**Drop-in ball transfer unit for hand-loaded decks**

**Who needs it and why**
- Press shops and cargo depots push and turn pallets, dies and containers by hand over decks of ball units.
- Worn units must be lifted out and replaced by hand, without tools.

**Load and duty**
- Usual load 1,000 N per unit. Uneven goods may put 3,000 N on one unit, which must still roll freely afterwards.
- Rolls in every direction without end. Push no more than 3% of the load.
- In handling, the ball may be knocked or pulled outward with 500 N. Nothing may come out.

**Fit**
- Deck: steel or aluminium plate with round holes, 46.04 mm (1-13/16 in).
- Ball top 13.3 ± 0.2 mm above the deck, level with units already in service.
- No more than 26 mm below the deck surface.
- No more than 0.4 kg, so that a box of 50 can be carried.

**Goods**
- Hard undersides, dished by up to 4 mm, touch only the ball.
- Edges that sag up to 8 mm below the ball tops must ride up, not catch.

**Environment**
- Indoors, with splashed water and grit. Grit over 1 mm stays out; water that gets in must drain.
- Warm dies bring the unit to 100 °C.

**Volume, cost and maker**
- 50,000 units a year.
- Factory cost below €7.
- Made by a precision turning shop. There is no money for press tools or forging dies.
- One person assembles a unit in a minute or less.

## Design

**What the brief asks of the unit**

I set out to rate the unit at 3,340 N (750 lb), a tenth above the 3,000 N peak, and work the housing's stresses at that load. There are two load paths. Downward, the load runs from ball to deck. Outward, 500 N tries to pull the ball from its housing. The hole, the ball height and the depth below the deck fix most of the room.

**1. Carry the ball on a loose rolling bed**

A plain greased cup is cheapest, but at a friction of 0.1 it needs 300 N of push at 3,000 N; the brief allows 90 N. A caged layer of balls rolls to one side after part of a turn and then skids. So I use loose balls in one layer, which roll under the load ball, leave the loaded zone and return round the rim.

**2. Choose the balls from the room in the hole**

- The load ball is 30.16 mm (1-3/16 in). A 1 in ball leaves room for about 42 loaded support balls where this one has 57, and raises contact pressure by about a tenth. A 1-1/4 in ball, with everything round it moved out to suit, thins the 2.5 mm wall beside the cap to 1.7 mm.
- The support balls are 3.175 mm (1/8 in). With 5/32 in balls, about 38 fit the loaded zone. Load per ball rises by half, and so does the square of the ball's radius, so pressure hardly changes while the wall again loses 0.8 mm.
- Both are stock bearing balls in 100Cr6, which serves the cost aim.

**3. Shape the race so that balls can return**

- The race is a sphere of 18.26 mm radius about the load ball's centre: the ball's radius plus one support ball. It carries up to 45 degrees from the bottom.
- It then runs out on its tangent into a gallery 37.6 mm across. At the load ball's equator the gap is 18.8 - 15.08 = 3.72 mm, so a 3.175 mm ball is free there but two cannot pass abreast.
- 148 balls fill seven rings. Above them 3.25 mm stays free below the cap, room for one more ring. A full race would leave no path back.

**4. Let water out without trapping a ball**

The drain is 1.6 mm, half a support ball, so a ball resting on it sinks only 0.2 mm. A wider hole would hold it deeper. The drain flares to 5 mm underneath, so that dirt falls clear. The race rounds off onto a 3 mm flat round the drain, which puts the hole's edge about 0.03 mm below the balls' track.

A resting ball would close a plain round drain and shut the water in. So the drain has a 1 mm notch on either side, drilled through the floor 0.9 mm from the middle. The ball touches the rim 0.8 mm from the middle, and outside that circle each notch leaves about 0.54 mm² open. The notches end 1.4 mm out, still on the flat, so their edges too lie below the balls' track.

**5. Make housing and race one piece**

A soft housing with a hardened liner adds a piece, and a 2 mm liner round the gallery leaves only 1.7 mm of body. A pressed shell needs tools that the brief rules out. One housing in case-hardening steel 16MnCr5 gives a hard race over a tough core.

- Its thinnest loaded wall is 2.5 mm, beside the cap. Direct stress is 3,340 N / 337 mm² = 10 MPa. The flange's offset of 3.4 mm adds at most about 80 MPa of bending.
- The floor is 3.15 mm thick, and less above the drain's flare. Filling the allowed depth would add about 33 g, two thirds of the mass margin.

**6. Hang it by a flange that sits flat**

- The flange is 50.8 mm across. It bears on a land from 48.6 to 50.2 mm: 3,340 N / 124 mm² = 27 MPa, which steel and aluminium plate both bear.
- Inside the land the underside is relieved, and the 0.8 mm root radius sinks into the relief. At deck level the radius is about 45.96 mm across, so it centres the unit in the 46.04 mm hole without lifting it.
- The body is 45.1 mm and tapers by 1.3 degrees a side to a 3 mm foot chamfer, so it drops in by hand.
- The flange's edge stands upright for about 2 mm between its rounded corners. A bevel above it, then the cap's cone, lead sagging edges up to the ball.

**7. Hold the cap from inside**

Rolling the housing's lip over the cap needs a soft lip on a hardened part, so every lip would have to be masked. Screws don't fit the rim, which is about 1.2 mm wide. A thread costs more turning and needs locking. A hidden wire ring snaps in with one push, which suits both the cost aim and the one-minute assembly.

- The cap's opening is 24.2 mm, smaller than the ball. The ball can rise 0.38 mm before it touches.
- The ring is 1.6 mm spring wire. The housing's groove is 0.8 mm deep, half the wire, so an outward pull shears the wire and cannot push it inward.
- The cap's groove is 1.7 mm deep and takes the whole wire during assembly.
- Both grooves are 1.85 mm wide and staggered by 0.05 mm. This leaves 0.2 mm for the wire to snap in, and the same end play for the cap.
- The cap is steel. A plastic one would creep in a warm deck, and wear where grit reaches it.

**Making**

- **Housing:** turned from 52 mm bar in two chuckings. The first cuts foot, body, flange underside and drain, whose two notches are drilled before it with a driven tool; the second cuts bevel, bore, step, groove, gallery and race, so that these run true to each other. It is tumbled, carburised and hardened to about 60 HRC, and the race is ground. Then it is zinc plated with the race masked, as zinc would flake under the balls, and baked at once against hydrogen embrittlement.
- **Cap:** turned from free-cutting steel 11SMnPb30, tumbled and zinc plated. Its inside opens toward the underside, so one boring bar reaches it. It stays soft, as sagging edges only slide over it; their test must show that they don't dig in.
- **Lock ring:** coiled from spring wire to a free radius of 20.4 mm, tumbled, phosphated and oiled. Closing it to pass the bore bends it to about 500 MPa, well within spring wire's range.
- **Bought:** one load ball and 148 support balls, the latter from one lot in each unit so that they share the load.

**Assembly**

1. Stand the housing mouth up.
2. Pour in the counted support balls, wetted with light oil.
3. Set the load ball on them and turn it until they lie in one layer.
4. Spread the lock ring over the cap into its groove.
5. Push cap and ring through a tapered sleeve into the housing until the ring snaps out.
6. Check height, free rolling, and retention upside down.

**Check against the brief**

- **1,000 N usual load:** met at rest; rolling life is to be tested. At rest the most loaded support ball carries about 27 N, at about 3,200 MPa on the load ball, where 4,200 MPa is allowed.
- **3,000 N peak, still rolling freely:** to be tested. The housing's wall is far from yield, but contact pressure is about 4,600 MPa on the load ball, above the 4,200 MPa static limit usual for ball bearings. Rolling adds to it. That limit allows 3,000 N x (4,200 / 4,600)³ = 2,280 N at rest, and the hole has no room for the third more loaded balls that the peak asks. So the peak may leave slight dents. Bearing catalogues accept these down to a static safety of 0.5 where quiet running doesn't matter; here it is 2,280 / 3,000 = 0.76. After rolling at 3,000 N, the push must still be within 3%. If it isn't, the buyer must be asked for a larger hole or more units under the goods. The 3,340 N rating, at 0.68, stays open too.
- **Rolling in every direction without end:** to be tested. Nothing stops the load ball, but the support balls must keep returning.
- **Push within 3%:** to be tested; I expect 0.5 to 2%.
- **500 N outward:** met. The wire shears over 117 x 1.6 mm, at 2.7 MPa; spring wire bears hundreds.
- **Hole and ball height:** met as drawn, with 45.96 mm in the 46.04 mm hole and the ball at 13.3 mm; each unit's height is checked to ± 0.2 mm.
- **Depth up to 26 mm:** met, 23.2 mm.
- **Lifted out by hand:** to be tested. The unit hangs loose, but fingers get little hold on the flange's 2 mm upright edge. If they slip, it must grow by 1 mm or get a finger groove.
- **Mass up to 0.4 kg:** met, 0.35 kg.
- **Undersides dished by 4 mm:** met. The ball stands 5.5 mm above the cap, or 5.3 mm with the cap's play taken up.
- **Edges sagging 8 mm:** to be tested. They meet the bevel, which starts 10.8 mm below the ball's top, but its slope is steep, at over 45 degrees. If they catch, an upright edge 1 mm taller flattens it to 38 degrees.
- **Grit over 1 mm:** met from above, where it falls. The gap at the lip stays under 0.8 mm, even with the ball hard to one side and the cap lifted by its play. Finer grit gets in, so the rolling test must include it.
- **Water:** to be tested. It leaves through the drain, and past a ball resting there through the notches, which keep 2 x 0.54 = 1.1 mm² open. Openings so small may hold water back by surface tension; then the notches, and the flat round them, must be widened.
- **100 °C:** met by the pieces, which are all steel; how long the oil film lasts is to be tested.
- **Below €7, at 50,000 a year:** not costed. Stock balls, one-piece housing and snap-in cap serve it. Before release the shop must quote price and output, with hardening, grinding and plating.
- **One-minute assembly:** to be tested.
- **No press tools or forging dies:** met.

**Trade-offs and open points**

- The race and balls are bare steel and rely on their oil film against rust. Under splashed water this stays open: a wet test must show how often to re-oil, and the buyer must say whether that can be done. If not, they need stainless steel.
- A ball can rest on the drain until the unit next rolls, and water then has only the notches to leave by.
- The ring's 0.2 mm snap-in room shrinks with coating and tolerances, so the grooves need close control.
- A hole under about 45.96 mm lifts the flange off the deck. The buyer must still give the hole's tolerance; if it goes lower, the root radius must shrink.
- The cap doesn't come off for repair; a worn unit is replaced whole.

The bed of the model that follows may dent slightly at the peak load. I won't release it until water runs out past a resting ball and units that have rolled at the peak still pass the push test.

design.py (build123d, millimetres) builds the pieces and their assembly, and ends with product, the parts list, where each made piece names the folder of its shop programs. Its other words: bodies: what moves as one, the first standing still; joins: how the copies of a body hold; joints: a tree, each at 0 in the pose drawn; flexible: thin and springy; rattles: tumbles in a closed room; order: each copy with the way it comes from, and how far; show: about six seconds of the product at work; part_of: the larger machine; in_place: wound, tied or threaded where it sits; carries: the load of its use; yearly: how many are made in a year; spec: the ratings, loads, sizes and flows of such a product; turn: leaves its place by turning.

FILE: design.py
import math

from build123d import *


INCH = 25.4

# Balls, to ISO 3290
HEIGHT = 36.5
BALL_D = 19 / 16 * INCH
SUPPORT_D = INCH / 8
SUPPORT_RINGS = 7  # the race is only partly filled, so that the balls can return
SUPPORT_PITCH = 3.2
BALL_Z = HEIGHT - BALL_D / 2

# Housing
BODY_D = 45.1  # under the flange; drops into the usual 1-13/16 in (46.04) deck hole
BODY_TAPER = 1.3  # degrees a side
FOOT_CHAMFER = 3
WORKING_HEIGHT = 13.3  # from the deck to the top of the ball
FLANGE_D = 2 * INCH
FLANGE_H = 6.3
FLANGE_EDGE = 2.4
FLANGE_FILLET = 0.8
UNDERCUT = 0.15  # sinks that fillet into the flange, so that it only centres the unit in the deck hole
LAND_D = 48.6  # the flange bears flat from here outward
EDGE_FILLET = 0.3
RIM_D = 43.4
MOUTH_D = 40.8
LEAD_H = 1  # lead-in for the lock ring
BORE_D = 40
SEAT_Z = 22  # step that the cap stands on
SEAT_FILLET = 0.5
LOAD_ANGLE = 45  # the race carries up to here, then runs out on its tangent
GALLERY_D = 37.6  # the freed balls return here, four abreast on each side
GALLERY_FILLET = 12
DRAIN_D = 1.6  # half a support ball: in a wider hole one would lodge
SPOT_D = 3  # a flat round it, just below the balls' track
BLEND_D = 4.5  # from here the race rounds off onto the flat, so that no edge carries load
BLEND_R = 5
FLARE_D = 5  # the drain widens downward, so that dirt falls clear
FLARE_ANGLE = 90
NOTCH_D = 1  # one on either side of the drain lets water past a ball that rests there
NOTCH_R = 0.9  # from the middle, so that the notches end on the flat, clear of loaded balls
FLANGE_Z = HEIGHT - WORKING_HEIGHT
RIM_Z = FLANGE_Z + FLANGE_H
FOOT_R = BODY_D / 2 - (FLANGE_Z - FOOT_CHAMFER) * math.tan(math.radians(BODY_TAPER))
RACE_R = BALL_D / 2 + SUPPORT_D
RACE_START = math.degrees(math.asin(BLEND_D / 2 / RACE_R))

# Cap: all metal, with a narrow gap at the ball, through which the bed is flushed and oiled
CAP_D = BORE_D - 0.2
CAP_H = 9  # reaches down to the step
CROWN_D = 30
OPENING_D = 24.2
LIP_H = 0.2
POCKET_D = 31.2  # the gap round the ball widens inward from the lip
POCKET_R = 15
CAP_CHAMFER = 0.4

# Lock ring, in a shallow groove of the housing and a deep one of the cap
WIRE_D = 1.6
RING_ANGLE = 335
RING_Z = 26
GROOVE_W = 1.85
BORE_GROOVE_D = BORE_D + WIRE_D  # half a wire deep: the ring cannot cam out, and the cap stays for life
CAP_GROOVE_D = 36.4
CAP_LIFT = 0.2  # the grooves are staggered, and leave the wire just this to snap in
RING_R = (BORE_GROOVE_D - WIRE_D) / 2
RING_FREE_R = RING_R + 0.4  # it springs outward
BORE_GROOVE_Z = RING_Z + (WIRE_D + CAP_LIFT) / 2 - GROOVE_W
CAP_GROOVE_Z = RING_Z - (WIRE_D + CAP_LIFT) / 2 - SEAT_Z


def on_arc(centre, radius, angle):
    """The point (r, z) of an arc, so many degrees up from its lowest point."""
    return centre + Vector(0, -radius).rotate(Axis.Z, angle)


BALL_AT = Vector(0, BALL_Z)
BLEND_AT = on_arc(BALL_AT, RACE_R + BLEND_R, RACE_START)
SPOT_EDGE = Vector(SPOT_D / 2, BLEND_AT.Y + math.sqrt(BLEND_R**2 - (BLEND_AT.X - SPOT_D / 2) ** 2))


def corners(sketch, *points):
    return [sketch.vertices().sort_by_distance(point)[0] for point in points]


def track(inset=0):
    """Race, tangent run-out and gallery up to the cap's seat, or the line so far inside them."""
    wall_r = GALLERY_D / 2 - inset
    with BuildLine(mode=Mode.PRIVATE) as line:
        race = CenterArc(BALL_AT, RACE_R - inset, RACE_START - 90, LOAD_ANGLE - RACE_START)
        knee = PolarLine(race @ 1, wall_r - (race @ 1).X, LOAD_ANGLE, length_mode=LengthMode.HORIZONTAL) @ 1
        Line(knee, (wall_r, SEAT_Z))
        fillet(corners(line, knee), GALLERY_FILLET - inset)
    return Wire(line.edges().sort_by(Axis.Y))


def make_housing():
    root, land, under = (BODY_D / 2, FLANGE_Z + UNDERCUT), (LAND_D / 2, FLANGE_Z), (FLANGE_D / 2, FLANGE_Z)
    edge, rim = (FLANGE_D / 2, FLANGE_Z + FLANGE_EDGE), (RIM_D / 2, RIM_Z)
    race, seat = track(), (BORE_D / 2, SEAT_Z)
    with BuildPart() as housing:
        with BuildSketch(Plane.XZ) as outside:
            Polygon((0, 0), (FOOT_R - FOOT_CHAMFER, 0), (FOOT_R, FOOT_CHAMFER), root, land, under, edge, rim, (0, RIM_Z), align=None)
            fillet(corners(outside, root), FLANGE_FILLET)
            fillet(corners(outside, under, edge, rim), EDGE_FILLET)
        revolve()
        # Drain's blend, race, gallery and the cap's seat
        with BuildSketch(Plane.XZ) as cavity:
            with BuildLine():
                RadiusArc(SPOT_EDGE, race @ 0, BLEND_R)
                add(race)
                Polyline(race @ 1, seat, (BORE_D / 2, RIM_Z - LEAD_H), (MOUTH_D / 2, RIM_Z), (0, RIM_Z), (0, SPOT_EDGE.Y), SPOT_EDGE)
            make_face()
            fillet(corners(cavity, seat), SEAT_FILLET)
        revolve(mode=Mode.SUBTRACT)
        # Groove for the lock ring
        with Locations((0, 0, BORE_GROOVE_Z + GROOVE_W / 2)):
            Cylinder(BORE_GROOVE_D / 2, GROOVE_W, mode=Mode.SUBTRACT)
        # Drain
        with Locations(Plane.YX):
            CounterSinkHole(DRAIN_D / 2, FLARE_D / 2, counter_sink_angle=FLARE_ANGLE)
            with PolarLocations(NOTCH_R, 2):
                Hole(NOTCH_D / 2)
    return housing.part


def make_cap():
    mouth, lip = (POCKET_D / 2, 0), (OPENING_D / 2, CAP_H - LIP_H)
    heel = (CAP_D / 2, 0)
    with BuildPart() as cap:
        with BuildSketch(Plane.XZ) as wall:
            with BuildLine():
                Polyline(mouth, heel, (CAP_D / 2, RIM_Z - SEAT_Z), (CROWN_D / 2, CAP_H), (OPENING_D / 2, CAP_H), lip)
                RadiusArc(lip, mouth, POCKET_R)
            make_face()
            chamfer(corners(wall, heel), CAP_CHAMFER)
        revolve()
        # Groove that takes the whole wire while the cap goes in
        with BuildSketch(Plane.XY.offset(CAP_GROOVE_Z)):
            Circle(BORE_D / 2)
            Circle(CAP_GROOVE_D / 2, mode=Mode.SUBTRACT)
        extrude(amount=GROOVE_W, mode=Mode.SUBTRACT)
    return cap.part


def make_lock_ring():
    with BuildPart() as ring:
        with BuildSketch(Plane.XZ):
            with Locations((RING_R, 0)):
                Circle(WIRE_D / 2)
        revolve(revolution_arc=RING_ANGLE)
    return ring.part


def make_load_ball():
    with BuildPart() as ball:
        Sphere(BALL_D / 2)
    return ball.part


def make_support_ball():
    with BuildPart() as ball:
        Sphere(SUPPORT_D / 2)
    return ball.part


def support_places():
    """One layer of balls that lie on the race, in rings about the drain."""
    path, places = track(SUPPORT_D / 2), []
    for ring in range(1, SUPPORT_RINGS + 1):
        at = path @ ((ring * SUPPORT_PITCH - (path @ 0).X) / path.length)
        count = int(2 * math.pi * at.X / SUPPORT_PITCH)
        places += [Pos(0, 0, at.Y) * place for place in PolarLocations(at.X, count)]
    return places


if __name__ == "__main__":
    support_ball = make_support_ball()
    assembly = Compound(children=[
        Location((0, 0, 0)) * make_housing(),  # Housing-1
        *[place * support_ball for place in support_places()],  # Support ball
        Location((0, 0, BALL_Z)) * make_load_ball(),  # Load ball-1
        Location((0, 0, SEAT_Z)) * make_cap(),  # Cap-1
        Location((0, 0, RING_Z)) * make_lock_ring(),  # Lock ring-1
    ])

RATED_N = 3340  # 750 lb
ORBIT_RATIO = BALL_D / (BALL_D + 2 * RACE_R)  # of balls that roll between the load ball and the race
UP = [0, 0, 1]
SUPPORT_BALLS = [f"Support ball-{n + 1}" for n in range(len(support_places()))]

product = {
    "name": "Drop-in ball transfer unit",
    "yearly": 50000,
    "pieces": {
        "Housing": {"folder": "housing", "material": "case-hardening steel 16MnCr5", "finish": "zinc steel"},
        "Cap": {"folder": "cap", "material": "free-cutting steel 11SMnPb30", "finish": "zinc steel"},
        "Lock ring": {"folder": "lock_ring", "material": "spring steel", "finish": "blackened steel", "flexible": True},  # phosphated and oiled
        "Load ball": {"bought": f"BALL {BALL_D:g}", "material": "bearing steel 100Cr6", "finish": "polished steel"},
        "Support ball": {"bought": f"BALL {SUPPORT_D:g}", "material": "bearing steel 100Cr6", "finish": "polished steel",
                         "rattles": True},  # uncaged: they tumble through the gallery, shut in by housing, load ball and cap
    },
    "bodies": {"housing": ["Housing-1", "Cap-1", "Lock ring-1"], "ball": ["Load ball-1"], "bed": SUPPORT_BALLS},
    "joins": [["Lock ring-1", "Cap-1", "snap"], ["Lock ring-1", "Housing-1", "snap"]],
    "joints": [{"name": "ball", "type": "ball", "on": "housing", "moves": "ball", "at": [0, 0, BALL_Z], "axis": UP,
                "range": {"tilt": [-360, 360], "lean": [-360, 360], "turn": [-360, 360]}},  # it turns without end about every axis
               {"name": "orbit", "type": "hinge", "on": "housing", "moves": "bed", "at": [0, 0, BALL_Z], "axis": UP}],
    "order": [
        {"put": ["Housing-1"]},
        *[{"put": [ball], "from": UP, "travel": RIM_Z} for ball in SUPPORT_BALLS],  # wetted with light oil and poured in as one counted lot
        {"put": ["Load ball-1"], "from": UP, "travel": RIM_Z},
        {"group": "cap", "steps": [{"put": ["Cap-1"]}, {"put": ["Lock ring-1"], "in_place": "opened"}]},
        {"put": ["@cap"], "from": UP, "travel": RIM_Z},  # through a tapered sleeve that closes the ring into the cap
    ],
    "show": [
        {"move": {"ball.tilt": 360}, "seconds": 2, "steady": True},
        {"move": {"ball.lean": 360}, "seconds": 2, "steady": True},
        {"move": {"ball.turn": 360, "orbit": 360 * ORBIT_RATIO}, "seconds": 2, "steady": True},
    ],
    "carries": [{"on": ["Load ball-1"], "newtons": RATED_N}],
    "part_of": "ball transfer deck",
    "spec": {
        "size": [FLANGE_D, FLANGE_D, HEIGHT],
        "grams": 350,
        "mates": [["Housing-1", "drop-in deck hole 46.04", [0, 0, FLANGE_Z], [0, 0, -1]]],
        "loads": [{"on": "Load ball-1", "newtons": RATED_N, "way": [0, 0, -1], "at": [0, 0, HEIGHT]}],
    },
}
